We lease palletizing cells to food and household-goods packers and repair them ourselves.
We need a palletizing robot arm with its stand and a vacuum gripper, 400 a year, to run from our own controller cabinets.

1. It carries 20 kg at the tool flange, gripper included, with a wrist reach of 1.9 m from the axis on which the arm swings round.
2. Cartons weigh up to 10 kg and are 200 to 300 mm high. The smallest top is 400 × 300 mm, and the gripper must not overhang it.
3. It fills 1,200 × 800 mm pallets to 1.5 m above the floor. The pallet's near long side lies 800 mm from the swing axis.
4. Some conveyors slope by up to 15°, along or across the arm. Cartons must still land flat.
5. It moves 400 cartons an hour with half a turn between conveyor and pallet, and places each within 2 mm.
6. If power or air fails, neither the arm nor the carton may drop.
7. Machines move between sites with the cabinet unplugged. They must restart without being set up again.
8. Our fitters change any motor on site with hand tools and no crane.
9. It mates with our 220 V servo cabinet (power connector size 24B; signals by a 55-pole bayonet connector, shell 22), an 8 mm air tube at 6 bar, M16 floor anchors, and tools to ISO 9409-1-100-6-M8.
10. The stand covers at most 900 × 700 mm of floor. The whole machine weighs at most 450 kg.
11. It works two shifts indoors at 5 to 40 °C, in cardboard dust, inside a guarded cell.
12. We aim to pay no more than 15,000 euros each, without the cabinet.

The designer's answer:

**What the pallet asks of the arm**

The gripper's foam hangs 327 mm below the wrist centre, so a 1.5 m stack puts the wrist at 1,827 mm. The far corner carton lies 1.5 m from the swing axis.

A four-axis arm with parallel links keeps its flange level and is simpler, but it can't follow a conveyor that slopes. A fifth axis covers only one direction of slope. I take six axes in series: J1 swings, J2 and J3 reach, J4 to J6 orient.

The shoulder stands 255 mm out from J1. The upper arm is 680 mm long, and the forearm runs 995 mm on a line 108 mm above the elbow. Stretched, that gives 255 + 680 + √(995² + 108²) = 1,936 mm.

**Why it stands 600 mm up**

The shoulder is 442 mm above the base. On the floor, the wrist would have to be 1,385 mm above the shoulder and about 1,250 mm in front of it. That is 1,865 mm away, and the links span only 1,681 mm. On a 600 mm stand the distance falls to 1,475 mm. Over the four extreme carton places J5 runs from about 13° to 94° from straight, inside its ±115°.

The stand is S235: four legs of 100 × 100 × 4 tube, rails of 80 × 80 × 4, and a 20 mm top plate. A cast stand would need a large pattern, while tube only needs sawing and welding. The weldment isn't milled. Four resin seats, 2 mm thick, are cast in one plane on its top, which serves the price.

**Iron inboard, aluminium outboard**

I estimate the moment about J2, with the arm level, from mass times lever. Upper arm 17, elbow 24, forearm and fork 31, tilt body 13 and load 34 kg m make 119 kg m, or about 1,170 N m. With the tool pointing straight out it is about 1,250 N m. J2 gives 9.55 N m × 171 × 0.85 = 1,388 N m, rated at 1,380.

An aluminium upper arm would save about 24 kg at 0.33 m, or 78 N m. That changes no motor, so the cheaper and stiffer ductile iron stays. Beyond the elbow the sum reverses: iron would add some 35 kg at about 1.1 m, or 380 N m, and J2 would be overloaded. The elbow housing, forearm tube, fork and tilt body are therefore A356. The base is grey iron and the turret ductile iron.

The upper arm is a single hollow beam on one side. A two-sided yoke would avoid the offset but needs a second casting and bearing. The offset costs 81 kg × 9.81 × 0.167 m = 133 N m of torsion. In the closed box, with 6 mm walls round some 13,000 mm², that is 133,000 / (2 × 13,000 × 6) = 0.9 N/mm² of shear, against a yield strength of 320 N/mm².

**Six drives**

Planetary gearheads are cheaper, but 5 arcmin of play at 1,936 mm is 2.8 mm, beyond the 2 mm allowed. J1 to J3 get cycloidal reducers and J4 to J6 strain-wave units, all bought with their main bearings.

| Axis | Motor | Ratio | Rated, N m | Static need, N m |
|---|---|---|---|---|
| J1 | 3 kW | 161.5 | 1,200 | none, axis upright |
| J2 | 3 kW | 171 | 1,380 | 1,250 |
| J3 | 1.5 kW | 153 | 630 | 550 |
| J4 | 750 W | 68 | 110 | 83 |
| J5 | 400 W | 100 | 88 | 83 |
| J6 | 400 W | 50 | 44 | 13, carton 100 mm off centre |

The J5 figure is a full load held sideways: (7 kg × 0.27 m + 13 kg × 0.477 m) × 9.81 = 79 N m, plus about 4 N m for the wrist's own parts.

J1's motor stands 100 mm beside the axis and drives through 24 and 76 teeth. A motor on the axis would save two gears but block the cables' way up. The gears' play of 0.16 mm, divided by the 76 mm radius and by 51, moves the wrist 0.08 mm.

On the J5 axis, a motor would stick out some 250 mm to one side. It lies across the fork instead, 204 mm back, and drives by a toothed belt. The wrist is then 288 mm wide over both covers.

**Stops for the three big axes**

J1 to J3 run against polyurethane buffers. J1's striker is a 28 mm pin of 42CrMo4, and its block sits in a slot that keeps the blow off the screws. The buffers' crushing curve is an estimate, to be measured before release, and they are renewed after a hit at speed. J4 to J6 have no mechanical stops; the controller alone limits them.

**Gripping a carton and keeping it**

The plate is 380 × 300 mm. Its foam has 48 holes of 22 mm, in two zones with an ejector each. At 0.6 bar one zone pulls 24 × 380 mm² × 0.06 N/mm² = 547 N, against 98 N for the heaviest carton. Each hole has a 0.8 mm orifice, so an uncovered one leaks about 5 l/min.

The suction valve is open without current, and non-return valves close when the air fails. Every motor has a spring-applied brake. J2's holds 15 × 171 = 2,565 N m.

**Cables through the middle**

The lines rise in two bundles, 23 and 22 mm across, through a 52 mm sleeve in J1. Clamps below and above keep the twist off the connectors. Ten lines go on through the hollow upper arm, with a length of conduit round them at each of its joints, and the wrist's lines pass through J4 and the forearm. The gripper's hose and lead hang in an outside loop that unplugs at both ends; it is a wearing part.

Two lithium cells in the connector plate keep the encoders' turn counts. One can be changed while the other holds.

**Making 400 a year**

The large links are sand castings, since patterns are affordable at this number and dies for parts of this size are not. Sand asks for draft, 3 mm of machining stock and fairly even walls, mostly of 6 to 10 mm. Gears are hobbed and case-hardened. Shafts and rings are turned, and most plates laser-cut.

**Building and repairing it**

1. The J1 reducer goes into the turret, the turret onto the base, and the carrier is bolted from below. The base then goes onto the stand.
2. The J1 and J2 drives follow, then the upper arm.
3. The elbow is built with both its drives and bolted on. The wrist is built on a bench and joined next; the gripper comes last.

J1's and J2's motors are in the open. J3, J4 and J5 lie behind covers. J6's motor comes out with its housing and reducer, after the gripper and the tool flange. The arm must be propped before J2's or J3's motor is taken off, and the wrist left hanging straight down before J4's or J5's, since the brakes go with the motors.

**Check against the brief**

The model that follows lacks the changes named under 2, 6, 8 and 11; all of them hold up its release.

1. Load and reach: reach met, 1,936 mm against 1,900. The 20 kg isn't shown: J2 has about 10% in hand and J5 6%, on estimated masses, without acceleration. The parts must be weighed and a cycle's torques worked out.
2. Cartons: weight met, with 13 kg left beside the 7 kg gripper. The need not to overhang is missed. The plate is as wide as the smallest top, 300 mm, so any gripping error puts it over the edge; it must be narrowed by twice that error. The hose loop hangs out some 190 mm past the plate, above the carton, and must be led inside its outline unless the buyer allows this; its clearance to taller neighbours is to be tested. A neighbour can stand 300 − 200 = 100 mm higher, and with its lower clip on the plate the loop would pass only about 40 mm above the carton's top. The clip therefore stands on an 86 mm post, which keeps the loop about 115 mm above it; the slack left for J6 is to be tested.
3. Pallet: met at its near and far rows, top and bottom, if the top layer is filled from the far side, which the buyer has yet to confirm. At the far corner J5 reaches its limit about 290 mm above the last place, too low to lift a 300 mm carton over its neighbours. In the lowest near row J5 is 13° from straight, where J4 and J6 nearly line up and must turn fast; the speeds needed are to be worked out.
4. Sloping conveyors: met by six axes, at the pallet's heights and distances. J5 then needs at most 94 + 15 = 109° of its 115°.
5. Rate: to be tested. Two swings of 180/110 + 0.45 s and four vertical moves of 0.7 s take 7.0 s of the 9 s. Placing: to be tested; 1 arcmin in J1 is 0.56 mm.
6. Power failure: brakes and valve hold the arm and the carton, but the need is missed, since J5's brake acts through its belt and a broken belt lets the wrist drop. A second brake, of 1.5 × 2 = 3 N m, must act on the reducer's input shaft; it widens the wrist, and its seat and cover have to be worked out. Air failure: missed, and the holding time is to be tested. A 5 l/min leak fills a zone's 24 × 380 mm² × 15 mm = 0.14 l in less than 2 s, so a pressure switch and an air tank with a non-return valve must let the arm set the carton down first; the tank's size has to be worked out.
7. Restart after unplugging: met for the joints' zeros while one cell is good; a cell's life must be worked out from the encoders' draw. At a new site the places of pallet and conveyor must be taught again, unless the buyer can fix them to the stand.
8. Motor changes: missed for J2 and J3 until their props are designed: bolted to both links, so that they can't slip, at whatever angle a dead motor has left them, for 1,250 and 550 N m. The other four are to be tested.
9. Interfaces: met in size and type; the connectors' modules and contacts must be matched to the buyer's cabinet. The tool flange's rim is 125 mm across, as in ISO 9409-1; at 120 mm, tools could centre only in its 63 mm recess. The reducers' bolt circles must be matched to the chosen supplier.
10. Footprint: met, 810 × 590 mm of 900 × 700. Mass: estimated at 357 kg; to be weighed.
11. Dust and duty: to be tested. Lip seals, O-rings and covers close the gear rooms. The reducers' life over two shifts and the motors' heat at 40 °C have to be worked out, and cold starts at 5 °C tried. The 0.8 mm orifices need a dust filter, which isn't in the model yet.
12. Price: not costed; this must be done before release. Tube, resin seats, sand castings and the iron upper arm serve it.

The fork is thick where its cheeks meet the neck, so a first casting should be cut open there.

design.py (build123d, millimetres) builds the pieces and their assembly, and ends with product, the parts list, where each made piece names the folder of its shop programs. Its other words: bodies: what moves as one, the first standing still; joins: how the copies of a body hold; joints: a tree, each at 0 in the pose drawn; couples: gears, screws, belts and cables; cables: drawn only; order: each copy with the way it comes from, and how far; show: about six seconds of the product at work; stands: false if it is held, hung or bolted down; mounted: what a wall, door or bench holds; yearly: how many are made in a year; spec: the ratings, loads, sizes and flows of such a product; drives: what moves each axis; tools: tool points with their payload. Part 1 of 5:

FILE: design.py
"""Six-axis palletizing arm, 20 kg at 1.9 m, on its pedestal, with a vacuum gripper."""

import math
from functools import cache
from typing import NamedTuple

from build123d import *


# ---------------------------------------------------------------- axes and pose
STAND_H = 600
J2_X, J2_Z = 255, 442
ARM = 680
J4_Z = 108
FOREARM = 995
FLANGE_Z = -144
SWING, LEAN, DIP = 2, 31.5, 16.5  # turret from the base's front, upper arm from upright, forearm below level

BASE = Pos(0, 0, STAND_H)
TURRET = BASE * Rot(0, 0, SWING)
UPPER = TURRET * Pos(J2_X, 0, J2_Z) * Rot(0, LEAN - 90, 0)
ELBOW = UPPER * Pos(ARM, 0, 0) * Rot(0, 90 - LEAN + DIP, 0)
TUBE = ELBOW * Pos(0, 0, J4_Z)
FORK = TUBE * Pos(FOREARM, 0, 0)
TILT = FORK * Rot(0, -DIP, 0)
TOOL = TILT * Pos(0, 0, FLANGE_Z)

# ---------------------------------------------------------------- shop standards
STOCK = 3  # left on castings for machining
DRAFT = 1.5
LEAD, SEAL_LEAD = 0.8, 1  # lead-in chamfers; the larger takes the O-ring on a motor's spigot
EDGE_BREAK = 0.4  # milled onto the square cut edges that a hand meets, where a piece is too large to tumble
PLAY, LARGE_PLAY = 0.05, 0.09  # off a spigot's diameter, to 80 and over
PRESS = 0.02  # interference of dowels, and of a bearing on a ground seat; twice as much in a bored aluminium seat
DOWEL_PLAY = 0.03  # in the piece that slips over a dowel
FLOAT = 0.5  # end play of a ball bearing whose shaft a reducer locates
CORD, GLAND_DEPTH, GLAND_W = 2, 1.5, 2.8  # O-rings are squeezed by a quarter, and fill three quarters of their grooves
DRILL_POINT = 140
PITCH = {3: 0.5, 4: 0.7, 5: 0.8, 6: 1, 8: 1.25, 10: 1.5, 12: 1.75, 16: 2}
FINE = 1  # pitch of plugs, unions and sockets
CLEARANCE = {3: 3.4, 4: 4.5, 5: 5.5, 6: 6.6, 8: 9, 10: 11, 12: 13.5, 16: 18}
HEAD = {3: 5.5, 4: 7, 5: 8.5, 6: 10, 8: 13, 10: 16, 12: 18, 16: 24}  # ISO 4762
SUNK_HEAD = 2.24  # ISO 10642, in diameters
HEX_KEY = {3: 2.5, 4: 3, 5: 4, 6: 5, 8: 6, 10: 8, 12: 10, 16: 14}
WAYS = {"+X": ((0, 1, 0), (1, 0, 0)), "-X": ((0, -1, 0), (-1, 0, 0)), "+Y": ((1, 0, 0), (0, 1, 0)),
        "-Y": ((1, 0, 0), (0, -1, 0)), "+Z": ((1, 0, 0), (0, 0, 1)), "-Z": ((1, 0, 0), (0, 0, -1))}
HERE, OVER, CENTRE = Location(), Rot(180, 0, 0), [(0, 0)]


def on(way, x=0, y=0, z=0):
    """A sketch plane through a point, looking that way."""
    return Location(Plane((x, y, z), *WAYS[way]))


def up(z):
    return Pos(0, 0, z)


def polar(r, angle, x=0, y=0):
    return x + r * math.cos(math.radians(angle)), y + r * math.sin(math.radians(angle))


def ring(d, count, start=0):
    return [polar(d / 2, start + 360 * k / count) for k in range(count)]


def corners(w, h, x=0, y=0):
    return [(x + i * w / 2, y + j * h / 2) for i, j in ((1, -1), (1, 1), (-1, 1), (-1, -1))]


# An outline is a list of circles (x, y, r), anticlockwise, joined by tangents; a negative r is an inside corner.
def disc(d, x=0, y=0):
    return [(x, y, d / 2)]


def oblong(w, h, r, x=0, y=0):
    return [(*p, r) for p in corners(w - 2 * r, h - 2 * r, x, y)]


def grown(outline, by):
    return [(x, y, r + by) for x, y, r in outline]


def flipped(outline):
    return [(x, -y, r) for x, y, r in reversed(outline)]


def arcs(outline):
    """Start, middle and end of the arc at each circle of an outline."""
    normals = [math.degrees(math.atan2(b[1] - a[1], b[0] - a[0]) - math.acos((a[2] - b[2]) / math.dist(a[:2], b[:2])))
               for a, b in zip(outline, outline[1:] + outline[:1])]
    found = []
    for (x, y, r), before, after in zip(outline, normals[-1:] + normals, normals):
        turn = (after - before) % 360 - (360 if r < 0 else 0)
        found.append([polar(r, before + turn * k / 2, x, y) for k in range(3)])
    return found


class Holes(NamedTuple):
    """Holes into the face at `at`. kind: "drill", "flat" (counterbore, spot face) or "ream"; sink: a countersink's diameter."""
    at: Location
    points: list
    d: float
    depth: float
    kind: str = "drill"
    tap: float = 0
    thread: float = 0
    sink: float = 0
    pitch: float = 0


class Cut(NamedTuple):
    """A milled face, bore or pocket with its floor at `at`. band: how far in from the outline there is metal."""
    name: str
    at: Location
    outline: list
    height: float = STOCK
    band: float = 0
    lead: float = 0


def tapped(at, points, size, length, through=False, fine=False):
    """Tapped holes for that length of screw, or through that thickness."""
    pitch = FINE if fine else PITCH[size]
    thread = math.ceil(length + 2 * pitch + (0.5 if through else 0))
    return Holes(at, points, round(size - pitch + 0.01, 1), thread + math.ceil(2 * pitch), tap=size, thread=thread, pitch=pitch)


def local(place, *features):
    """Features given in the product's frame, as the piece at `place` has them."""
    return [f._replace(at=place.inverse() * f.at) for f in features]


class Screws(NamedTuple):
    """A set of socket screws whose heads bear on the face at `at` (if sunk, lie flush with it) and clamp `grip`."""
    at: Location
    points: list
    size: int
    length: int
    grip: float
    sunk: bool = False

    def places(self):
        return [self.at * Pos(*p) for p in self.points]

    def holes(self):
        return Holes(self.at, self.points, CLEARANCE[self.size], self.grip + 0.5, sink=round(SUNK_HEAD * self.size * self.sunk, 2))

    def seats(self, depth, d=0):
        return Holes(self.at * up(depth), self.points, d or math.ceil(HEAD[self.size] + 1), depth, "flat")

    def taps(self, through=0):
        return tapped(self.at * up(-self.grip), self.points, self.size, through or self.length - self.grip, bool(through))


class Motor(NamedTuple):
    """A servo motor: flange face on z = 0, shaft toward -z."""
    size: int
    flange: int
    length: int
    cap: int
    spigot: int
    spigot_h: int
    circle: int
    screw: int
    shaft: int
    shaft_l: int
    key: int
    key_l: int
    tap: int

    def screws(self, at, length):
        return Screws(at * up(self.flange), ring(self.circle, 4, 45), self.screw, length, self.flange)

    def key_place(self):
        return Pos(self.shaft / 2 - 0.6 * self.key, 0, self.key_l / 2 + 2 - self.shaft_l) * Rot(0, 90, 0)


class Reducer(NamedTuple):
    """A reducer: output face on z = 0, input toward +z. steps: the case's outside, as (diameter, up to z).
    seal_z: the O-ring round the case. face_seal: the bore of the O-ring in the output's face, inside its bolts.
    cup: the bore of a cup-type flexspline, which is the wave generator's diameter."""
    output: int
    case_from: int
    steps: list
    bore: float
    seal_z: float
    face_seal: int = 0
    cup: int = 0


class Gear(NamedTuple):
    module: float
    teeth: int
    width: int

    @property
    def tip_r(self):
        return self.module * (self.teeth + 2) / 2


class Lug(NamedTuple):
    """One face of a stop lug on the upper arm's hub at x, which ends at y. It lies `face` to one side of the radius at `angle`."""
    x: int
    y: int
    hub_r: int
    tip_r: int
    angle: float
    side: int
    face: float


# ---------------------------------------------------------------- limits and zeros
RANGES = {"J1": (-155, 155), "J2": (-65, 140), "J3": (-75, 110), "J4": (-180, 180), "J5": (-115, 115), "J6": (-360, 360)}
OVERRUN = 3  # J2 and J3 meet their buffers so far beyond each end of the range, J1 within a degree
# At these angles a service pin goes through a hole or notch in both links (at J4 and J5 a bridge gauge spans the two), and the encoder is set
MASTERING = {"J1": 0, "J2": -20, "J3": 100, "J4": -90, "J5": 90, "J6": 0}
ZERO_PIN, WRIST_ZERO_PIN = 8, 6
J1_ZERO_R, J2_ZERO, J3_ZERO, J4_ZERO_X, J5_ZERO_Y, J6_ZERO = 168, 81, 145, 209, (54, 78), 60  # those of J2 and J3 are angles on the upper arm

# ---------------------------------------------------------------- pedestal
TOP_L, TOP_W, TOP_T = 740, 520, 20
TOP_OUTLINE = oblong(TOP_L, TOP_W, 15)
SEAT_T = 2  # after welding the seats of the base's soles are cast on in one plane, against a waxed surface plate; no mill takes the weldment
FOOT_WASHER = (17, 30, 3)  # ISO 7089
TOP_Z = STAND_H - SEAT_T - TOP_T
HAND_HOLE = [(0, 0, 100), (-160, 0, 65)]  # to the J1 bolts and drain plug, the harness clip and the earth screw
LEG, RAIL, TUBE_WALL, TUBE_R = 100, 80, 4, 8
LEG_X, LEG_Y = 315, 205
SHOE_T, SHOE_OUTLINE = 12, oblong(180, 180, 12)
SHOE_HOLES = [disc(18, *p) for p in corners(136, 136)] + [disc(14)]  # floor anchors and the leg's vent
LEG_L = TOP_Z - SHOE_T
LONG_RAIL, SHORT_RAIL = 2 * LEG_X - LEG, 2 * LEG_Y - LEG
RAIL_OUT = (LEG - RAIL) / 2 - TUBE_R / 2
RAIL_Z = (TOP_Z - RAIL / 2, 330)
RAIL_VENT = Holes(on("-Y", y=-RAIL / 2), CENTRE, 5, TUBE_WALL + 1)

# ---------------------------------------------------------------- base
FOOT_L, FOOT_W, FOOT_R, FOOT_UNDER, FOOT_SEAT, FOOT_TOP = 540, 400, 35, 20, 33, 35
SOLE_L, SOLE_W = 120, 106
SEAT_OUTLINE = [(158, 102, 8), (195, 102, 8), (FOOT_L / 2 - FOOT_R, FOOT_W / 2 - FOOT_R, FOOT_R - 2), (158, 190, 8)]  # under a sole, clear of the dowel
SOLE_POCKETS = [oblong(w, h, 8, *p) for w, h, x, y in ((62, 22, 190, 114), (52, 26, 185, 178)) for p in corners(2 * x, 2 * y)]
DRUM_D, DECK_Z = 280, 150
DECK_UNDER, DRUM_WALL, BASE_WALL = 126, 10, 7
POCKET_L, POCKET_TOP = 166, 145
BOX_X, BOX_W, BOX_TOP = -266, 172, 146
PANEL_Z = 90
PANEL_OUTLINE, PANEL_WINDOW = oblong(164, 106, 6), oblong(144, 88, 15)
PANEL_T, GASKET_T = 4, 2
GASKET_STOP = (6.4, 12, 1.6)  # ISO 7089 washers in the gasket's holes stop its squeeze at a fifth
HOLDER_D, HOLDER_L, CELL_Z, HOLDER_POINTS = 20, 58, -53.5, [(14, -29), (44, -29)]  # the cells are changed from outside
POWER_POINT, SIGNAL_POINT, UNION_POINT, BOARD_POINT = (0, 23), (-49, -26), (61, -9), (-15, -22)  # on the connector plate
CLIP_X = -160  # all lines are clamped here and on the turret, so that J1's twist reaches no connector
CLIP_W, CLIP_WALL, CLIP_TAB = 15, 3, 10  # DIN 3016, with its rubber lining
HARNESS_CLIP, LEAD_CLIP, LINE_CLIP = 22, 21, 13  # bores, each 1 under its bundle: the arm's ten lines, the four of J1 and J2, the gripper's two
J1_DRAIN, DRAIN_SEAL = polar(80, 60), 12  # through the deck and the reducer's carrier, between two bolts
STOP_R, STRIKER_D, STRIKER_L = 200, 28, 30  # the J1 striker stands so far out of the turret, and as deep in it
J1_STOP_X, STOP_SLOT = -190, 5  # each stop block stands in a slot, which takes the blow off its screws

# ---------------------------------------------------------------- turret
DISC_D, DISC_Z, DISC_TOP = 316, 206, 256
GEAR_ROOM_D, ROOF_Z = 254, 298
J1_MOTOR_X, J1_MOTOR_Z = -100, 313
BARREL_R, WEB_Y, SEAT_Y, J2_MOTOR_Y = 140, -78, -82, 6
WEB_OUTLINE = [(J2_X, J2_Z, BARREL_R), (-18, 340, 14), (-18, 262, 14), (203, 258, 20)]
TURRET_PORT = (-7, 323)
TURRET_NOSE = [(STOP_R, -50, 24), (STOP_R - 4, 0, 34), (110, 0, 34), (110, -50, 24)]
WEB_RECESSES = [(124, 282, 56, 40, 19), (173, 282, 22, 40, 12)]  # x, z, width, height, depth
J2_STOP_R, FRONT_STOP, REAR_STOP = 153, -12, 274  # radius and angles about J2
LUG_L, LUG_H, CAP_WALL = 30, 34, 3  # the cast rear stop under its rubber cap
LUG_OUTLINE = oblong(28, LUG_L, 3, 2)  # it yields at 65 kN
LEDGE_X, LEDGE_Z, LEDGE_W = 154, 309, 10  # a rib frames the web's first recess
BARREL_PAD = 50  # angle of the zero mark's pad on the barrel
BRACKET_Z, BRACKET_T = 305, 6  # the clip bracket reaches in under the web, where no driver does
BRACKET_OUTLINE = [(17, -52, 9), (36, -45, 16), (43, 56, 9), (20, -29, -14)]
BRACKET_POINTS = [(43, 20), (43, 38)]

# ---------------------------------------------------------------- upper arm
SHOULDER_R, ELBOW_R = 134, 105
WAIST_X, WAIST_HALF, WAIST_R = 465, 98, 2800
ARM_OUTLINE = [(0, 0, SHOULDER_R), (WAIST_X, -WAIST_HALF - WAIST_R, -WAIST_R), (ARM, 0, ELBOW_R), (WAIST_X, WAIST_HALF + WAIST_R, -WAIST_R)]
ARM_INNER, ARM_PARTING, ARM_OUTER, ARM_TIP = -128, -138, -206, -158
ARM_FLAT = (205, 560)  # between these the outer face is flat; beyond them it falls to the tips
ARM_WALL = 6
SHOULDER_FLOOR, ELBOW_FLOOR, CLUSTER_DEPTH = -138, -154, 4
HUB_RIM_Y, ELBOW_RIM_Y = -88, -116
NIB_ANGLE = 16  # a pointer on the elbow's hub
SHOULDER_RECESS, ELBOW_RECESS = 115, 90
SHOULDER_CLUSTERS, ELBOW_CLUSTERS = (60, 180, 300), (0, 120, 240)
SHOULDER_OUTER, SHOULDER_INNER = (91, (-34, -20.4, -6.8, 6.8, 20.4, 34)), (72, (10, -10))  # radius, angles in a cluster
ELBOW_OUTER, ELBOW_INNER = (70, (-32, -21, 0, 21, 32)), (54, (12, -12))
CLAMP_X, CLAMP_Y, CLAMP_SPAN = (140, 570), -196, 54
PAD_X, PAD_SPAN = (186, 514), 50
CONDUIT_D, CONDUIT_BORE = 34.5, 29  # NW 29; the harness fills 46% of it
PORT_D, LINER_L = 36, 17  # each fitting lines its port in the casting
HARNESS = {"J1 power": 11, "J1 encoder": 6, "J2 power": 11, "J2 encoder": 6, "J3 power": 8, "J3 encoder": 5, "J4 power": 7, "J4 encoder": 5,
           "J5 power": 6, "J5 encoder": 5, "J6 power": 6, "J6 encoder": 5, "gripper": 6}  # diameters

# ---------------------------------------------------------------- elbow
ELBOW_HALF, ELBOW_BACK, ELBOW_FRONT, ELBOW_TOP = 92, -32, 186, 240
ELBOW_WALL = 7
ELBOW_OUTLINE = [(0, 0, 118), (ELBOW_FRONT - 20, 0, 20), (ELBOW_FRONT - 12, ELBOW_TOP + 12, 12),
                 (ELBOW_BACK - STOCK + 12, ELBOW_TOP + 12, 12), (ELBOW_BACK - STOCK - 8, 121, -8)]
ELBOW_EAVES, ELBOW_RIDGE = 196, 52  # where the bevel along the top begins and ends
NOSE_D, NOSE_X = 182, 217
BAND_SEAT_D, BAND_SEAT_L = 132, 6
BULKHEAD_X, BULKHEAD_T = 132, 12
POD_Y, POD_R, POD_ANGLE = 136, 108, 38
POD_OUTLINE = [(0, 0, POD_R), (*polar(136, POD_ANGLE - 9), 14), (*polar(136, POD_ANGLE + 9), 14)]
POD_BOSSES = (80, 147, 213, 280)  # angles from the cover's nose
POD_POINTS = [polar(142, POD_ANGLE + a) for a in (-11, 11)] + [polar(POD_R - 7, POD_ANGLE + a) for a in POD_BOSSES]
POD_COVER_H = 30
HATCH_OUTLINE = [(68, 138, 6), (68, 200, 6), (43, 227, 6), (-43, 227, 6), (-68, 200, 6), (-68, 138, 6)]
ELBOW_PORT = (36, 176)
TOP_PAD_X = (66, 116)
ELBOW_CLIP_X = 86  # the harness is clamped here, on the J4 axis
J3_DRAIN_Y = -46  # a boss leads J3's drain through the motor room to the underside
NOSE_BOSS_X, NOSE_BOSS_Z = 190, 14  # two bosses beside the nose, the upper with a grease plug
PINION_BULGE = (80, 175, 6)  # on the front face over the nose: diameter, z, height
J3_STOP_R, J3_LUG, J3_LUG_W, J3_LUG_Y = 128, (13, 46), 24, -124  # the stop lug: radius, angles of its ends, width, top
J3_EAR, J3_EAR_Y, J3_EAR_TOP = 142, -66, -121  # an ear at the rear carries a second lug: angle of its face, foot, top
J3_EAR_OUTLINE = [(106, -2.5, 7), (86, -62, 4), (113, -44, 8), (126, -23, 12), (137, -2.5, 7)]
J3_EAR_LUG = [(119, -2.5, 3), (113, -44, 4), (126, -23, 8), (137, -2.5, 3)]

# ---------------------------------------------------------------- forearm and wrist
ROOT_X, NECK_X = 283, 652
TUBE_PROFILE = [(60, ROOT_X - STOCK), (91, ROOT_X - 1.5), (91, 318, 20), (71, 350, 50), (48, 610, 40), (65, 638, 16), (65, NECK_X + 2.3), (36, NECK_X + STOCK)]  # r, x, blend
TUBE_BORE = [(62, ROOT_X - 8), (63, 358, 60), (41, 606, 60), (38, NECK_X + 8)]
PAIRS = [45 + 90 * k + a for k in range(4) for a in (-15, 15)]
FORK_END = NECK_X - FOREARM
GROMMET_D, GROMMET_T, GROMMET_DEPTH = 90, 6, 9  # the fork's spigot squeezes it by 1; it closes the forearm and holds the wrist's leads
GROMMET_HOLES = {"air": disc(8), **{name: disc(HARNESS[name] - 0.5, *p) for name, p in
                                    zip(("gripper", "J5 encoder", "J5 power", "J6 power", "J6 encoder"), ring(28, 5))}}
CHEEK_X, CHEEK_R, CHEEK_END_R = -218, 80, 65
CHEEK_OUTLINE = [(0, 0, CHEEK_R), (CHEEK_X, 0, CHEEK_END_R)]
CHEEK_IN, CHEEK_FLOOR, CHEEK_OUT, THROAT_X = 65, 73, 122, -246  # a cheek is as deep as the J5 reducer and its pulley need
LEAD_HOLE, LEAD_HOLE_D = (-104, -24), 40  # J6's leads pass a grommet here in the near cheek, and another in the trunnion
LEAD_HOLES = {"J6 power": (6.5, -10), "J6 encoder": (-6.5, -13)}
COVER_H, COVER_WALL, COVER_SEAT = 22, 4, 14
COVER_POINTS = [polar(CHEEK_R - 6, a) for a in (-90, 0, 90)] + [polar(CHEEK_END_R - 6, a, CHEEK_X) for a in (90, 180, 270)]
J5_MOTOR_X, J5_MOTOR_Y = -204.1, 102  # the centres of a 590-5M belt
TILT_D, TILT_TOP, TILT_UNDER, TILT_SIDE, TILT_FLANGE_D = 118, 82, -78, 61, 150
J5_OUTPUT_Y, J5_OUTPUT_GRIP, J5_RECESS_Y, J5_RECESS_D = 49, 10, 51.5, 117  # the reducer's nose lies in a recess of the tilt body's flange
J6_SPIGOT_D, J6_SPIGOT_L, J6_FLOOR, FLANGE_HUB = 84, 12, 4, 16
LID_T, LID_SEAT, HATCH_T = 8, 4, 3
DATUM_D = 12  # reamed on the J5 axis with the reducer's seat; the trunnion's bore is set from it
JUNCTION_X, JUNCTION_Y = -312, 61  # the gripper's hose and lead plug in at the fork's neck
BEARING = (80, 100, 10)  # 6816

# ---------------------------------------------------------------- gripper, from the tool flange's face
SPACER_L, CARRIER, CARRIER_T, POST_D, POST_L, POST_SPAN = 105, 112, 14, 14, 34, 84
PLATE_L, PLATE_W, PLATE_T, FOAM_T = 380, 300, 14, 15
PLATE_Z = -SPACER_L - CARRIER_T - POST_L
SUCKER_D, SUCKER_X, SUCKER_Y = 22, (25, 70, 115, 160), (-115, -69, -23, 23, 69, 115)
CHANNEL_W, CHANNEL_DEPTH = 10, 6
ORIFICE_D, ORIFICE_T = 0.8, 0.8  # an uncovered hole in the foam leaks 5 l/min at most
EJECTOR_X, EJECTOR_Y, EJECTOR_SIZE = 92, -69, (80, 30, 22)
EJECTOR_HOLES = [(-33, 10), (33, 10)]
HOSE_D, PUSH_IN_L, SWIVEL_PITCH = 8, 18, 14
M12_L, M12_PLUG_L = 14, 24  # the gripper lead's sockets and plugs
CLIP_POST, CLIP_POST_POINT = (16, 16, 86), (47.5, 106)  # it lifts the hose loop over taller neighbours, and stands between two vacuum channels

# ---------------------------------------------------------------- drives
SERVO_3000 = Motor(130, 14, 170, 40, 110, 6, 145, 8, 22, 55, 6, 40, 6)
SERVO_1500 = Motor(100, 12, 150, 30, 95, 5, 115, 6, 19, 45, 6, 28, 6)
SERVO_750 = Motor(80, 10, 130, 25, 70, 5, 90, 6, 19, 35, 6, 22, 6)
SERVO_400 = Motor(60, 7, 118, 22, 50, 3, 70, 5, 14, 30, 5, 14, 5)
SOCKET_L, LATCHED_L = 12, 22  # a small motor's socket, and the same with its power plug in
# Circular plugs: thread, nut, length beyond the socket. No power plug goes into an encoder's socket, nor the other way round
POWER_PLUG, LARGE_ENCODER_PLUG, ENCODER_PLUG = (22, 28, 30), (17, 22, 30), (8, 10, 18)
J1_REDUCER = Reducer(220, 6, [(264, 72), (296, 88), (236, 96)], 75, 91.5)
J2_REDUCER = Reducer(200, 9, [(224, 42), (258, 60), (224, 92)], 44, 66, 114)
J3_REDUCER = Reducer(160, 7, [(186, 28), (222, 43), (190, 83)], 38, 49, 82)
J4_REDUCER = Reducer(140, 28, [(170, 43), (120, 61)], 64, 46, 90)
J5_REDUCER = Reducer(82, 4, [(113, 45), (138, 57), (100, 65)], 20, 39, cup=80)  # the body and flange of a size 32 cup unit, and its input cover
J6_REDUCER = Reducer(63, 3, [(86, 36), (107, 46)], 64, 0, cup=61)  # those of a size 25 cup unit
(J5_BODY_D, J5_BODY_L), (J5_FLANGE_D, J5_FLANGE_TOP), _ = J5_REDUCER.steps
J5_SEAT_Y = J5_OUTPUT_Y + J5_BODY_L
WAVE_W, WAVE_HUB = 15, 26  # a wave generator's bearing and hub
J1_LIP_SEAL, J4_LIP_SEAL, SEAL_OVERSIZE, LIP_UNDERSIZE = (60, 75, 8), (40, 52, 7), 0.25, 1.4  # DIN 3760 AS
BAND_SEAL, J6_SEAL, J6_CASE_SEAL, EJECTOR_SEAL = 138, 53, 68, 10  # bores of face O-rings
J1_PINION, J1_GEAR = Gear(2, 24, 22), Gear(2, 76, 20)
J4_PINION, J4_GEAR = Gear(1.5, 44, 16), Gear(1.5, 60, 14)
J1_INPUT_D, J1_JOURNAL_D = 120, BEARING[0] + PRESS
BACKLASH = 0.08
J4_CENTRES = J4_GEAR.module * (J4_GEAR.teeth + J4_PINION.teeth) / 2
BELT_PITCH, BELT_W, BELT_T, BELT_CORD = 5, 10, 1.7, 0.57  # HTD 5M
MOTOR_TEETH, WRIST_TEETH, PULLEY_W, GROOVE_D, GROOVE_DEPTH = 24, 48, 12, 3.2, 2.2
TOOTH_TIP_R = 0.5  # ISO 13050, H5M: it clears the root of the belt's teeth


def pulley_r(teeth):
    return round(teeth * BELT_PITCH / (2 * math.pi) - BELT_CORD, 2)


def clip_ring(bore):
    """The middle of a cable clamp's ring, from its screw, with z along the lines."""
    r = bore / 2 + CLIP_WALL
    return on("+X", 0, r + CLIP_TAB, r + 0.2)


# ---------------------------------------------------------------- where the pieces sit
J1_AT = TURRET * up(DECK_Z - 4)
J1_CARRIER_AT = BASE * up(DECK_Z - 4)
J1_SLEEVE_AT = BASE * up(137)
J1_GEAR_AT = TURRET * up(252)
J1_MOTOR_AT = TURRET * Pos(J1_MOTOR_X, 0, J1_MOTOR_Z)
J1_ROTOR_AT = J1_MOTOR_AT * Rot(0, 0, 180 / J1_PINION.teeth)
J1_PINION_AT = J1_ROTOR_AT * up(-SERVO_3000.shaft_l - 7)
J1_BEARING_Z, J1_SEAL_Z = 274, 287
J1_STOP_AT = BASE * Pos(J1_STOP_X, 0, DECK_Z + STOCK - STOP_SLOT)
STRIKER_AT = TURRET * on("-Z", STOP_R, 0, DISC_Z)
GASKET_AT = BASE * on("-X", BOX_X, 0, PANEL_Z)
PANEL_AT = GASKET_AT * up(GASKET_STOP[2])
POWER_AT, SIGNAL_AT, UNION_AT = (PANEL_AT * Pos(*p, PANEL_T) for p in (POWER_POINT, SIGNAL_POINT, UNION_POINT))
HOLDERS_AT = [PANEL_AT * Pos(*p, PANEL_T) for p in HOLDER_POINTS]
STANDOFF_L = 10
BOARD_AT = PANEL_AT * Pos(*BOARD_POINT, PANEL_T - STANDOFF_L) * OVER * Rot(0, 0, -90)
BRACKET_AT = TURRET * up(BRACKET_Z)
HARNESS_CLIPS_AT = [BASE * on("-Z", CLIP_X, 6, DECK_UNDER), BRACKET_AT * Pos(*BRACKET_OUTLINE[0][:2], BRACKET_T) * Rot(0, 0, 90),
                    TUBE * on("+X", ELBOW_CLIP_X) * Rot(0, 180, 90) * clip_ring(HARNESS_CLIP).inverse()]
LEAD_CLIPS_AT = [BASE * on("-Z", CLIP_X, 24, DECK_UNDER) * Rot(0, 0, 180), BRACKET_AT * Pos(*BRACKET_OUTLINE[2][:2], BRACKET_T) * Rot(0, 0, 90)]
EARTH_LUG_AT = BASE * on("-Z", CLIP_X, -42, DECK_UNDER + 2) * Rot(0, 0, 180)
J2_AT = TURRET * on("+Y", J2_X, -112, J2_Z)
J2_OUTPUT_AT = UPPER * on("+Y", y=-112)
J2_MOTOR_AT = TURRET * on("+Y", J2_X, J2_MOTOR_Y, J2_Z) * Rot(0, 0, 90)
FRONT_STOP_AT, REAR_STOP_AT, J2_ZERO_AT = (TURRET * on("-Y", J2_X, SEAT_Y, J2_Z) * Rot(0, 0, angle) * Pos(J2_STOP_R, 0)
                                           for angle in (FRONT_STOP, REAR_STOP, J2_ZERO + 90 - MASTERING["J2"]))
J2_STOP_AT = FRONT_STOP_AT * up(STOCK - STOP_SLOT)
CAP_AT = REAR_STOP_AT * up(1)
TURRET_FITTING_AT = TURRET * on("-Y", TURRET_PORT[0], SEAT_Y, TURRET_PORT[1])
CLAMPS_AT = [UPPER * on("+Y", x, CLAMP_Y) for x in CLAMP_X]
J3_AT = ELBOW * on("+Y", y=-133)
J3_OUTPUT_AT = UPPER * on("+Y", ARM, -133)
J3_MOTOR_AT = ELBOW * on("+Y", y=-30) * Rot(0, 0, 180)
POD_COVER_AT = ELBOW * on("+Y", y=POD_Y)
HATCH_AT = ELBOW * on("-X", ELBOW_BACK)
ELBOW_FITTING_AT = ELBOW * on("-Y", ELBOW_PORT[0], -ELBOW_HALF - 2, ELBOW_PORT[1])
J4_MOTOR_AT = TUBE * on("-X", BULKHEAD_X, 0, J4_CENTRES) * Rot(0, 0, 90)
J4_ROTOR_AT = J4_MOTOR_AT * Rot(0, 0, 180 / J4_PINION.teeth)
J4_PINION_AT = J4_ROTOR_AT * up(-SERVO_750.shaft_l - 0.5)
J4_GEAR_AT = TUBE * on("+X", 152)
J4_SEAL_AT = TUBE * on("+X", BULKHEAD_X + 4)
BAND_AT = TUBE * on("+X", NOSE_X)
J4_AT = TUBE * on("-X", 266)
HUB_AT = TUBE * on("+X", ROOT_X)
J4_SLEEVE_AT = HUB_AT * up(8) * OVER
NECK_AT = TUBE * on("+X", NECK_X)
GROMMET_AT = NECK_AT * up(-GROMMET_DEPTH)
J5_AT = FORK * on("+Y", y=J5_OUTPUT_Y)
J5_OUTPUT_AT = TILT * on("+Y", y=J5_OUTPUT_Y)
MOTOR_PLATE_AT = FORK * on("+Y", J5_MOTOR_X, J5_MOTOR_Y)
J5_MOTOR_AT = MOTOR_PLATE_AT * OVER
PULLEY_Y = J5_MOTOR_Y + SERVO_400.shaft_l + 0.5
MOTOR_PULLEY_AT, WRIST_PULLEY_AT = FORK * on("-Y", J5_MOTOR_X, PULLEY_Y), FORK * on("-Y", 0, PULLEY_Y)
JACK_AT = MOTOR_PLATE_AT * Pos(67, 0)
CHEEK_FACES = [on("-Y", y=-CHEEK_OUT), on("+Y", y=CHEEK_OUT)]
COVERS_AT = [FORK * face for face in CHEEK_FACES]
WRIST_UNION_AT, WRIST_SOCKET_AT = (FORK * on("+Y", JUNCTION_X, JUNCTION_Y, z) for z in (-13, 13))
TRUNNION_AT = TILT * on("-Y", y=-TILT_SIDE)
LEAD_GROMMET_T, TRUNNION_L = CHEEK_FLOOR - CHEEK_IN, 21
LEAD_GROMMETS_AT = [FORK * on("-Y", LEAD_HOLE[0], -CHEEK_IN, LEAD_HOLE[1]), TRUNNION_AT * up(TRUNNION_L - LEAD_GROMMET_T)]
J5_BEARING_AT = FORK * on("-Y", y=-69)
LID_AT = TILT * up(TILT_TOP)
J6_HOUSING_AT = TILT * on("-Z", z=TILT_UNDER)
J6_MOTOR_AT = TILT * up(TILT_UNDER + J6_SPIGOT_L) * Rot(0, 0, 180)
J6_AT = TOOL * up(FLANGE_HUB)
FLANGE_AT = TOOL * OVER
CARRIER_AT = TOOL * up(-SPACER_L - CARRIER_T)
PLATE_AT = TOOL * up(PLATE_Z - PLATE_T)
EJECTORS_AT = [TOOL * Pos(side * EJECTOR_X, EJECTOR_Y, PLATE_Z) for side in (-1, 1)]
VALVE_AT = TOOL * Pos(78, 10, PLATE_Z)
VALVE_INLET, VALVE_SOCKET, VALVE_OUTLETS = on("+Y", -6, 26, 11), on("+Y", 6, 26, 19), [on("-Y", x, -6, 58) for x in (-7, 7)]  # suction, blow-off
SWITCH_PORTS = [on("-X", -13, -16, SWIVEL_PITCH), on("+X", 13, -16, SWIVEL_PITCH)]  # a vacuum switch for each zone
EJECTOR_PORTS = [on("-Y", x, -EJECTOR_SIZE[1] / 2, 11) for x in (-22, 4)]  # suction, blow-off
ELBOWS_AT, TWINS_AT = ([at * port * Rot(0, 0, angle) for port, angle in zip(EJECTOR_PORTS, angles)] for at, angles in zip(EJECTORS_AT, ((35, 0), (125, 90))))
TWIN_ANGLES = (0, 55)
SENSE_POINTS = [(side * SUCKER_X[-1], EJECTOR_Y) for side in (-1, 1)]
SENSE_AT = [TOOL * Pos(*p, PLATE_Z) * Rot(0, 0, angle) for p, angle in zip(SENSE_POINTS, (55, 105))]
CLIP_POST_AT = TOOL * Pos(*CLIP_POST_POINT, PLATE_Z)
LINE_CLIPS_AT = [FORK * on("-Z", 0, 86, 1.5 - CHEEK_R) * Rot(0, 0, 180), CLIP_POST_AT * on("+Y", 0, CLIP_POST[1] / 2, CLIP_POST[2] - 9) * Rot(0, 0, -90)]

# ---------------------------------------------------------------- small milled pieces
J1_STOP_SIZE, J2_STOP_SIZE = (50, 60, 55), (28, 50, 42)  # the upper arm's cast face passes 6 over the second
CLAMP_SIZE, CLAMP_SQUEEZE = (12, 68, 39), 0.5
MOTOR_WINDOW = oblong(70, 84, 5)
MOTOR_PLATE_L, MOTOR_PLATE_W, MOTOR_PLATE_T = 112, 96, 6  # it shuts the window wherever it is set
MOTOR_PLATE_OUTLINE = oblong(MOTOR_PLATE_L, MOTOR_PLATE_W, 8)[:2] + oblong(MOTOR_PLATE_L, MOTOR_PLATE_W, 24)[2:]
MOTOR_PLATE_SLOTS, SLOT_TRAVEL = corners(90, 72)[:2] + corners(90, 40)[2:], 2  # all four lie clear of the belt
JACK_SIZE = (12, 30, 10)
BOARD_SIZE, BOARD_HOLES = (40, 30, 1.6), [(-15.5, 10.5), (15.5, -10.5)]
BOARD_OUTPUTS = [(x, y) for x in (6, 14) for y in (10.5, 4, -2.5)]  # a socket for each encoder

# ---------------------------------------------------------------- stops
STOP_PAD = (26, 32, 12)  # polyurethane, 90 Shore A
J1_BUFFER = (50, 28, 38)  # polyurethane, 95 Shore A; it takes the loaded arm at full speed
# 95 Shore A. Crushed by half, one takes the loaded arm at full speed: J2 465 J with 37 to 52 kN, J3 124 J with 17 to 23 kN
J2_BUFFER, J3_BUFFER = (26, 34, 50), (22, 24, 30)
J2_BACK, J2_FORWARD, J3_FOLDED, J3_OPEN = (limit + math.copysign(OVERRUN, limit) - 90 for axis in ("J2", "J3") for limit in RANGES[axis])
J2_MEETS = (FRONT_STOP + J2_FORWARD, REAR_STOP + J2_BACK)  # where the upper arm has each stop when they meet
J2_LUG_ANGLE, J2_MITRE = sum(J2_MEETS) / 2, (J2_MEETS[1] - J2_MEETS[0]) / 4
J2_LUG_TIP = 16  # beyond the middle of a buffer


def j2_face(side, r, stop_face):
    """The face of the J2 lug that lies a buffer's length behind a stop's face, which the buffer meets at r."""
    end = Vector(polar(J2_BUFFER[2], 90 + J2_MITRE, r, stop_face)).rotate(Axis.Z, -2 * J2_MITRE)
    return Lug(0, -89, SHOULDER_R, end.X + J2_LUG_TIP, J2_LUG_ANGLE, side, end.Y)


ARM_LUGS = [j2_face(1, J2_STOP_R - 2, J2_STOP_SIZE[1] / 2 + STOP_PAD[2]), j2_face(-1, J2_STOP_R + 1, LUG_L / 2 + CAP_WALL)]
J3_FACES = [Lug(ARM, J3_EAR_TOP + J3_BUFFER[1], ELBOW_R, 141, angle, side, J3_BUFFER[2])  # the two faces of the J3 striker
            for angle, side in ((360 + J3_LUG[0] + J3_FOLDED, -1), (J3_EAR + J3_OPEN, 1))]


def lug_root(lug):
    return on("+Y", lug.x, ARM_PARTING) * Rot(0, 0, -lug.angle)


def lug_outline():
    """The J2 lug between its two faces."""
    front, rear = ([(r, -lug.side * (lug.face + 2), 2) for r in (lug.hub_r - 10, lug.tip_r - 2)] for lug in ARM_LUGS)
    return rear + front[::-1]


def striker_outline():
    """The wedge between the J3 striker's faces, about the elbow's axis."""
    first, second = ([(*polar(2 + lug.face, -lug.angle - 90 * lug.side, *polar(r, -lug.angle)), 2) for r in (lug.hub_r - 4, lug.tip_r - 2)] for lug in J3_FACES)
    return first + second[::-1]


def on_lug(lug, r, buffer):
    """Where a buffer is bonded to a lug's drafted face."""
    face = lug_root(lug) * Pos(r, -lug.side * lug.face) * Rot(lug.side * DRAFT, 0, 0)
    return UPPER * face * on("+Y" if lug.side > 0 else "-Y", z=lug.y - ARM_PARTING - buffer[1] / 2)


def j2_buffer_place(lug):
    """A mitred end lies on the lug, and the short side toward the hub."""
    _, height, length = J2_BUFFER
    return on_lug(lug, lug.tip_r - J2_LUG_TIP, J2_BUFFER) * Rot(0, -J2_MITRE, 0) * on("-Y", 0, height / 2, length / 2) * Rot(0, 0, 90)


def clusters(angles, row, x=0):
    return [polar(row[0], angle + a, x) for angle in angles for a in row[1]]


def clip_screws(length, *clips):
    """The screws of cable clamps that stand on one face."""
    return Screws(clips[0] * up(2), [tuple((clips[0].inverse() * at).position)[:2] for at in clips], 6, length, 2)


# ---------------------------------------------------------------- screws
# Cap screws are class 12.9, black or zinc-flaked; countersunk ones 10.9. All but those of the covers are set in thread locker.
J1_CASE_POINTS = ring(280, 16, 11.25)
J1_HIDDEN = (7, 8, 14, 15)  # under the motor's seat and the web: these go in from below
FOOT_SCREWS = Screws(BASE * up(FOOT_SEAT + FOOT_WASHER[2]), corners(388, 288) + corners(470, 332), 16, 55, FOOT_SEAT + FOOT_WASHER[2] + SEAT_T)
BASE_DOWELS = [(240, -118), (-240, 118)]
DOWEL_FLOAT = 1  # the base takes the second dowel in a slot, which leaves so much each way along the line of the two
DOWEL_SLOT_AT = Location(Plane(BASE_DOWELS[1], Vector(BASE_DOWELS[0]) - Vector(BASE_DOWELS[1]), (0, 0, -1)))
J1_SLEEVE_SCREWS = Screws(J1_SLEEVE_AT * up(3.5), ring(78, 4, 45), 5, 12, 3.5)
J1_CARRIER_SCREWS = Screws(BASE * on("-Z", z=DECK_UNDER + 2), ring(160, 9), 12, 35, 18)
J1_STOP_SCREWS = Screws(J1_STOP_AT * up(44), corners(26, 34), 10, 65, 44)
PANEL_SCREWS = Screws(PANEL_AT * up(PANEL_T), corners(148, 90), 5, 12, PANEL_T + GASKET_STOP[2])
POWER_SCREWS = Screws(POWER_AT * up(5), corners(130, 32), 4, 10, 5)  # size 24B bulkhead housing
SIGNAL_SCREWS = Screws(SIGNAL_AT * up(2.4), corners(31.75, 31.75), 3, 6, 2.4)  # MIL-DTL-26482 shell 22
CLIP_SCREWS, TURRET_CLIP_SCREWS = (clip_screws(length, *pair) for length, *pair in zip((12, 8), HARNESS_CLIPS_AT, LEAD_CLIPS_AT))
ELBOW_CLIP_SCREWS = clip_screws(12, HARNESS_CLIPS_AT[2])
BRACKET_SCREWS = Screws(BRACKET_AT * up(BRACKET_T), BRACKET_POINTS, 5, 16, BRACKET_T)
EARTH_LUG_SCREWS = Screws(EARTH_LUG_AT * up(1), CENTRE, 6, 10, 1)  # on bare metal
BOARD_SCREWS = Screws(BOARD_AT * up(BOARD_SIZE[2]), BOARD_HOLES, 3, 6, BOARD_SIZE[2])
EARTH_SCREWS = Screws(BASE * up(FOOT_SEAT), [(-240, -116)], 6, 12, 0)  # for the site's bonding strap
J1_CASE_SCREWS = Screws(TURRET * up(250), [p for k, p in enumerate(J1_CASE_POINTS) if k not in J1_HIDDEN], 8, 30, 16)
J1_UNDER_SCREWS = Screws(TURRET * on("-Z", z=218), [(J1_CASE_POINTS[k][0], -J1_CASE_POINTS[k][1]) for k in J1_HIDDEN], 8, 30, 16)
J1_GEAR_SCREWS = Screws(J1_GEAR_AT * up(13), ring(104, 6), 6, 20, 10)
J1_MOTOR_SCREWS = SERVO_3000.screws(J1_MOTOR_AT, 30)
PINION_WASHER_T, PULLEY_WASHER_T = 6, 4  # thick enough to span the bores under their screws
J1_SHAFT_SCREWS = Screws(J1_PINION_AT * OVER * up(PINION_WASHER_T), CENTRE, 6, 25, PINION_WASHER_T + 7, True)
STRIKER_SCREWS = Screws(STRIKER_AT * up(STRIKER_L), CENTRE, 8, 70, 2 * STRIKER_L)
J2_CASE_SCREWS = Screws(J2_AT * up(42) * OVER, ring(242, 16, 11.25), 8, 30, 18)
J2_MOTOR_SCREWS = SERVO_3000.screws(J2_MOTOR_AT, 25)
J2_SHAFT_SCREWS = Screws(J2_MOTOR_AT * OVER * up(102), CENTRE, 6, 60, 47)
FRONT_STOP_SCREWS = Screws(J2_STOP_AT * up(31), [(0, -11), (0, 11)], 10, 50, 31)
TURRET_FITTING_SCREWS, ELBOW_FITTING_SCREWS = (Screws(at * up(5), ring(60, 4), 4, 12, 5) for at in (TURRET_FITTING_AT, ELBOW_FITTING_AT))
SHOULDER_SEAT, ELBOW_SEAT = (on("-Y", y=floor + CLUSTER_DEPTH) for floor in (SHOULDER_FLOOR, ELBOW_FLOOR))
J2_OUTER_SCREWS = Screws(UPPER * SHOULDER_SEAT, clusters(SHOULDER_CLUSTERS, SHOULDER_OUTER), 8, 35, 22)
J2_INNER_SCREWS = Screws(UPPER * SHOULDER_SEAT, clusters(SHOULDER_CLUSTERS, SHOULDER_INNER), 10, 40, 22)
J3_OUTER_SCREWS = Screws(UPPER * ELBOW_SEAT, clusters(ELBOW_CLUSTERS, ELBOW_OUTER, ARM), 6, 30, 17)
J3_INNER_SCREWS = Screws(UPPER * ELBOW_SEAT, clusters(ELBOW_CLUSTERS, ELBOW_INNER, ARM), 10, 35, 17)
CLAMP_SCREWS = Screws(UPPER * on("-Y", y=CLAMP_Y - 7), [(x, side * CLAMP_SPAN / 2) for x in CLAMP_X for side in (-1, 1)], 6, 16, 7)
J3_CASE_SCREWS = Screws(J3_AT * up(28) * OVER, ring(206, 16), 8, 30, 15)
J3_MOTOR_SCREWS = SERVO_1500.screws(J3_MOTOR_AT, 25)  # their holes end in the grease room, and thread sealant closes them
J3_SHAFT_SCREWS = Screws(J3_MOTOR_AT * OVER * up(77), CENTRE, 6, 45, 32)
POD_SCREWS = Screws(POD_COVER_AT * up(COVER_SEAT), [(x, -z) for x, z in POD_POINTS], 5, 25, COVER_SEAT)
HATCH_SCREWS = Screws(HATCH_AT * up(HATCH_T), corners(128, 54, 0, 170), 5, 12, HATCH_T)
BLANKING_SCREWS = Screws(ELBOW * on("-Y", y=1 - ELBOW_HALF), [(18, 134), (92, 106), (115, 106)], 4, 6, 0)  # close the holes for a dress pack's bracket
J4_MOTOR_SCREWS = SERVO_750.screws(J4_MOTOR_AT, 20)
J4_SHAFT_SCREWS = Screws(J4_PINION_AT * OVER * up(PINION_WASHER_T), CENTRE, 6, 20, PINION_WASHER_T + 0.5, True)
J4_GEAR_SCREWS = Screws(J4_GEAR_AT * up(12) * OVER, ring(54, 6), 4, 40, 32)
J4_CASE_SCREWS = Screws(BAND_AT * up(21), ring(157, 12, 15), 6, 35, 21)
HUB_SCREWS = Screws(HUB_AT * up(-3), ring(120, 12), 6, 25, 14)
J4_SLEEVE_SCREWS = Screws(HUB_AT * up(8), ring(52, 4, 45), 4, 12, 4)
ROOT_SCREWS = Screws(HUB_AT * up(30), [polar(77, a) for a in PAIRS], 8, 45, 30)
NECK_SCREWS = Screws(NECK_AT * OVER * up(18), [polar(56, a) for a in PAIRS], 6, 30, 18)
ROOT_DOWEL, NECK_DOWEL, TOOL_DOWEL = [(0, 77)], [(0, 55)], [(50, 0)]
J5_CASE_SCREWS = Screws(J5_AT * up(J5_FLANGE_TOP), ring(125, 12, 15), 6, 25, J5_FLANGE_TOP - J5_BODY_L)
J5_OUTPUT_SCREWS = Screws(J5_OUTPUT_AT * OVER * up(J5_OUTPUT_GRIP), ring(41, 8), 8, 20, J5_OUTPUT_GRIP)
J5_MOTOR_SCREWS = SERVO_400.screws(J5_MOTOR_AT, 12)
MOTOR_PLATE_SCREWS = Screws(MOTOR_PLATE_AT * up(MOTOR_PLATE_T), MOTOR_PLATE_SLOTS, 5, 16, MOTOR_PLATE_T)
JACK_BLOCK_SCREWS = Screws(JACK_AT * up(JACK_SIZE[2]), [(0, -9), (0, 9)], 4, 20, JACK_SIZE[2])

JACK_SCREW_AT, JACK_SCREW_L = MOTOR_PLATE_AT * on("+X", MOTOR_PLATE_L / 2 + 20, 0, 4), 20
MOTOR_PULLEY_SCREWS, WRIST_PULLEY_SCREWS = (Screws(at * OVER * up(PULLEY_WASHER_T), CENTRE, 5, 16, PULLEY_WASHER_T + 0.5, True) for at in (MOTOR_PULLEY_AT, WRIST_PULLEY_AT))
NEAR_COVER_SCREWS, FAR_COVER_SCREWS = (Screws(at * up(COVER_SEAT), COVER_POINTS, 4, 25, COVER_SEAT) for at in COVERS_AT)
TRUNNION_SCREWS = Screws(TRUNNION_AT * up(TRUNNION_L), ring(68, 6), 5, 30, TRUNNION_L)
LID_SCREWS = Screws(LID_AT * up(LID_SEAT), ring(104, 4), 4, 10, LID_SEAT)
J6_MOTOR_SCREWS = SERVO_400.screws(J6_MOTOR_AT, 16)
J6_SHAFT_SCREWS = Screws(J6_MOTOR_AT * OVER * up(33), CENTRE, 5, 12, 3)
J6_CASE_SCREWS = Screws(J6_HOUSING_AT * up(J6_FLOOR + 10), ring(96, 10), 5, 25, J6_FLOOR + 10)
FLANGE_SCREWS = Screws(FLANGE_AT * up(-12), ring(44, 8), 6, 12, FLANGE_HUB - 12)
TOOL_SCREWS = Screws(FLANGE_AT * up(7), ring(100, 6, 30), 8, 16, 7)  # ISO 9409-1-100-6-M8
CARRIER_SCREWS = Screws(CARRIER_AT * OVER, ring(44, 4, 45), 8, 30, CARRIER_T)
POST_POINTS = corners(POST_SPAN, POST_SPAN)
POST_TOP_SCREWS = Screws(CARRIER_AT * up(7), POST_POINTS, 6, 20, 7)
POST_FOOT_SCREWS = Screws(PLATE_AT * up(7) * OVER, POST_POINTS, 6, 20, 7)
EJECTOR_SCREWS = Screws(TOOL * up(PLATE_Z + EJECTOR_SIZE[2]), [(s * EJECTOR_X + x, EJECTOR_Y + y) for s in (-1, 1) for x, y in EJECTOR_HOLES], 4, 30, EJECTOR_SIZE[2])
VALVE_SCREWS = Screws(VALVE_AT * up(4), [(-18, 0), (18, 0)], 4, 12, 4)
FORK_CLIP_SCREWS, TOOL_CLIP_SCREWS = (clip_screws(10, at) for at in LINE_CLIPS_AT)
CLIP_POST_SCREWS = Screws(PLATE_AT * up(7) * OVER, [(CLIP_POST_POINT[0], -CLIP_POST_POINT[1])], 6, 20, 7)

# Grease plugs, DIN 908 M10x1: the face that each one's seal bears on, and the wall that it goes through.
TURRET_PLUGS = [(TURRET * on("-Y", 0, -160, 245), 44), (TURRET * on("+Z", 10, 94, 289), 12), (TURRET * on("+Y", J2_X, 1, J2_Z - 95), 11)]
ARM_PLUGS = [(UPPER * on("-Y", 0, SHOULDER_FLOOR - 7), 33), (UPPER * on("-Y", ARM, ELBOW_FLOOR - 7), 28)]
ELBOW_PLUGS = [(ELBOW * on("+Z", 162, 0, ELBOW_TOP - 1), 6), (ELBOW * on("+X", ELBOW_FRONT - 3, -54, 204), 6), (TUBE * on("-Y", NOSE_BOSS_X, -90, NOSE_BOSS_Z), 30),
               (ELBOW * on("-Z", 0, J3_DRAIN_Y, 3 - ELBOW_OUTLINE[0][2]), 25)]  # the last drains J3
BASE_PLUGS = [(BASE * on("-Z", *J1_DRAIN, DECK_UNDER + 2), 18)]
PLUG_SEAT_D = 18


def ports(plugs):
    return [f for at, wall in plugs for hole in [tapped(at, CENTRE, 10, wall if wall < 15 else 8, True, fine=True)]
            for f in (Holes(at * up(4.5), CENTRE, PLUG_SEAT_D, 4.5, "flat"), hole._replace(depth=max(wall + 2, hole.depth)))]


def gland(face, bore):
    """The groove of a face O-ring"""
    return Cut("O-ring groove", face * up(-GLAND_DEPTH), disc(bore + 2 * GLAND_W), GLAND_DEPTH, GLAND_W)


def dowel_hole(at, points, d, depth):
    return Holes(at, points, d, depth, "ream")


def zero_notch(at, start, end, depth):
    return Cut("zero notch", at * up(-depth), [(x, 0, WRIST_ZERO_PIN / 2) for x in (start, end)], depth)


# ---------------------------------------------------------------- turned pieces
# Half sections, (radius, z) or (radius, z, chamfer), from the bore at the bottom, outward and up.
def spigot(d):
    return (d - (PLAY if d <= 80 else LARGE_PLAY)) / 2


def groove_root(d):
    """The bore of the O-ring round a spigot."""
    return d - 2 * GLAND_DEPTH


def washer_section(d, thickness, size):
    return [(CLEARANCE[size] / 2, 0), (d / 2, 0, 0.5), (d / 2, thickness, 0.5), (CLEARANCE[size] / 2, thickness)]


def pinion_section(gear, motor, hub_d, length):
    bore = motor.shaft / 2
    return [(bore, 0, 0.5), (gear.tip_r, 0, 0.5), (gear.tip_r, gear.width, 0.5), (hub_d / 2, gear.width, 0.8), (hub_d / 2, length, 0.5), (bore, length, 0.5)]


def pulley_section(teeth, length):
    r = pulley_r(teeth)
    return [(7, 0, 0.4), (r, 0), (r, PULLEY_W), (r + 3, PULLEY_W), (r + 3, PULLEY_W + 3), (13, PULLEY_W + 3), (13, length, 0.4), (7, length, 0.4)]


J1_SLEEVE = [(26, 0, 2), (spigot(94), 0, LEAD), (spigot(94), 3.5, 0.5), (30, 3.5), (30, 161, 1.2), (26, 161, 1.5)]
J1_GEAR_BLANK = [(32, 3, 0.5), (J1_INPUT_D / 2, 3), (J1_INPUT_D / 2, 0, 0.5), (J1_GEAR.tip_r, 0, 0.5), (J1_GEAR.tip_r, 20, 0.5), (42.5, 20),
                 (42.5, 22), (J1_JOURNAL_D / 2, 22), (J1_JOURNAL_D / 2, 32, LEAD), (32, 32, 0.5)]
J1_PINION_BLANK = pinion_section(J1_PINION, SERVO_3000, 40, 55)
STRIKER = [(4.5, -STRIKER_L), (spigot(STRIKER_D), -STRIKER_L, 1), (spigot(STRIKER_D), STRIKER_L, 1), (4.5, STRIKER_L)]
J4_PINION_BLANK = pinion_section(J4_PINION, SERVO_750, 36, 29.5)
J4_GEAR_BLANK = [(21.5, 0, 0.3), (J4_GEAR.tip_r, 0, 0.5), (J4_GEAR.tip_r, 14, 0.5), (36, 14, 0.8), (36, 47, 0.5), (32, 47, 0.5), (32, 44), (21.5, 44, 0.5)]
BAND = [(60, -4, 0.5), (spigot(BAND_SEAT_D), -4, LEAD), (spigot(BAND_SEAT_D), 0), (NOSE_D / 2, 0, 0.5),
        (NOSE_D / 2, 65, 0.5), (86, 65, LEAD), (86, 6), (60, 6, LEAD)]
J4_HUB = [(20, -17, 0.5), (70, -17), (70, -20, 0.5), (85, -20, LEAD), (85, 0, 0.5), (spigot(138), 0), (spigot(138), 4, LEAD),
          (20 + GLAND_DEPTH, 4, 0.3), (20 + GLAND_DEPTH, 4 - GLAND_W), (20, 4 - GLAND_W, 0.3)]
J4_SLEEVE = [(17, 0, 1.5), (31, 0, 0.5), (31, 4, 0.5), (spigot(40), 4), (spigot(40), 160, 1), (17, 160, 1)]
MOTOR_PULLEY, WRIST_PULLEY = pulley_section(MOTOR_TEETH, 26.5), pulley_section(WRIST_TEETH, 17.5)
TRUNNION = [(24, -4, 1.5), (spigot(56), -4, LEAD), (spigot(56), 0), (spigot(BEARING[0]), 0, LEAD), (spigot(BEARING[0]), 18 + FLOAT), (42.5, 18 + FLOAT),
            (42.5, TRUNNION_L, 0.5), (LEAD_HOLE_D / 2, TRUNNION_L, LEAD), (LEAD_HOLE_D / 2, TRUNNION_L - LEAD_GROMMET_T, 0.5), (24, TRUNNION_L - LEAD_GROMMET_T)]
J6_HOUSING = [(25, -J6_SPIGOT_L, 0.5), (spigot(J6_SPIGOT_D), -J6_SPIGOT_L, LEAD), (spigot(J6_SPIGOT_D), 0), (61, 0, 1), (61, 55, 1.5), (53.5, 55, LEAD),
              (53.5, J6_FLOOR), (25, J6_FLOOR, 0.5)]
TOOL_FLANGE = [(6, -FLANGE_HUB, 0.5), (31.5, -FLANGE_HUB), (31.5, -FLANGE_HUB - 2, 0.4), (38, -FLANGE_HUB - 2, 0.5), (38, -10), (62.5, -10, 0.5), (62.5, 0, 0.5),
               (31.5, 0, LEAD), (31.5, -6), (6, -6, 0.5)]
SPACER = [(12, -4, 0.5), (spigot(63), -4, LEAD), (spigot(63), 0), (60, 0, 0.5), (60, 7, 0.5), (31, 7, 2), (31, SPACER_L), (spigot(30), SPACER_L),
          (spigot(30), SPACER_L + 3, 0.5), (12, SPACER_L + 3, 0.5)]
PINION_WASHER, PULLEY_WASHER = washer_section(28, PINION_WASHER_T, 6), washer_section(44, PULLEY_WASHER_T, 5)
POST = [(2.5, 0), (POST_D / 2, 0, 0.5), (POST_D / 2, POST_L, 0.5), (2.5, POST_L)]

# ---------------------------------------------------------------- what is machined on each piece
SOLES = corners(FOOT_L - SOLE_L, FOOT_W - SOLE_W)
TOP_WORK = local(up(TOP_Z), FOOT_SCREWS.taps(TOP_T), dowel_hole(BASE * up(-SEAT_T), BASE_DOWELS, 8 - PRESS, TOP_T + 1))
BASE_WORK = [
    *[Cut("sole", on("-Z", *p), oblong(SOLE_L + 8, SOLE_W + 8, 12)) for p in SOLES],
    Cut("deck", up(DECK_Z), disc(DRUM_D + 6), band=118),
    Cut("zero boss", Pos(0, J1_ZERO_R, DECK_Z), oblong(36, 36, 8)),
    dowel_hole(Pos(0, J1_ZERO_R, DECK_Z), CENTRE, ZERO_PIN, 14),
    Cut("carrier seat", up(DECK_Z - 4), disc(J1_REDUCER.output), 4, 88, LEAD),
    Cut("sleeve seat", up(137), disc(94), 9, 25, LEAD),
    dowel_hole(on("-Z", *BASE_DOWELS[0]), CENTRE, 8 + DOWEL_PLAY, FOOT_TOP + 1),
    Cut("dowel slot", DOWEL_SLOT_AT * up(-FOOT_TOP - 1), [(side * DOWEL_FLOAT, 0, (8 + DOWEL_PLAY) / 2) for side in (-1, 1)], FOOT_TOP + 1),
    Holes(on("-Z"), FOOT_SCREWS.points, CLEARANCE[16], FOOT_TOP + 1),
    *local(BASE, Cut("stop slot", J1_STOP_AT, oblong(84, J1_STOP_SIZE[1] + LARGE_PLAY, 12), STOP_SLOT), *ports(BASE_PLUGS),
           FOOT_SCREWS._replace(at=BASE * up(FOOT_SEAT)).seats(3, FOOT_WASHER[1] + 2), J1_SLEEVE_SCREWS.taps(11), J1_STOP_SCREWS.taps(22), PANEL_SCREWS.taps(),
           J1_CARRIER_SCREWS.seats(3, 22), J1_CARRIER_SCREWS.holes(), EARTH_SCREWS.seats(3, 14), EARTH_SCREWS.taps(),
           CLIP_SCREWS.taps(), Cut("earth face", EARTH_LUG_AT, oblong(42, 22, 8, 10), 2), EARTH_LUG_SCREWS.taps())]
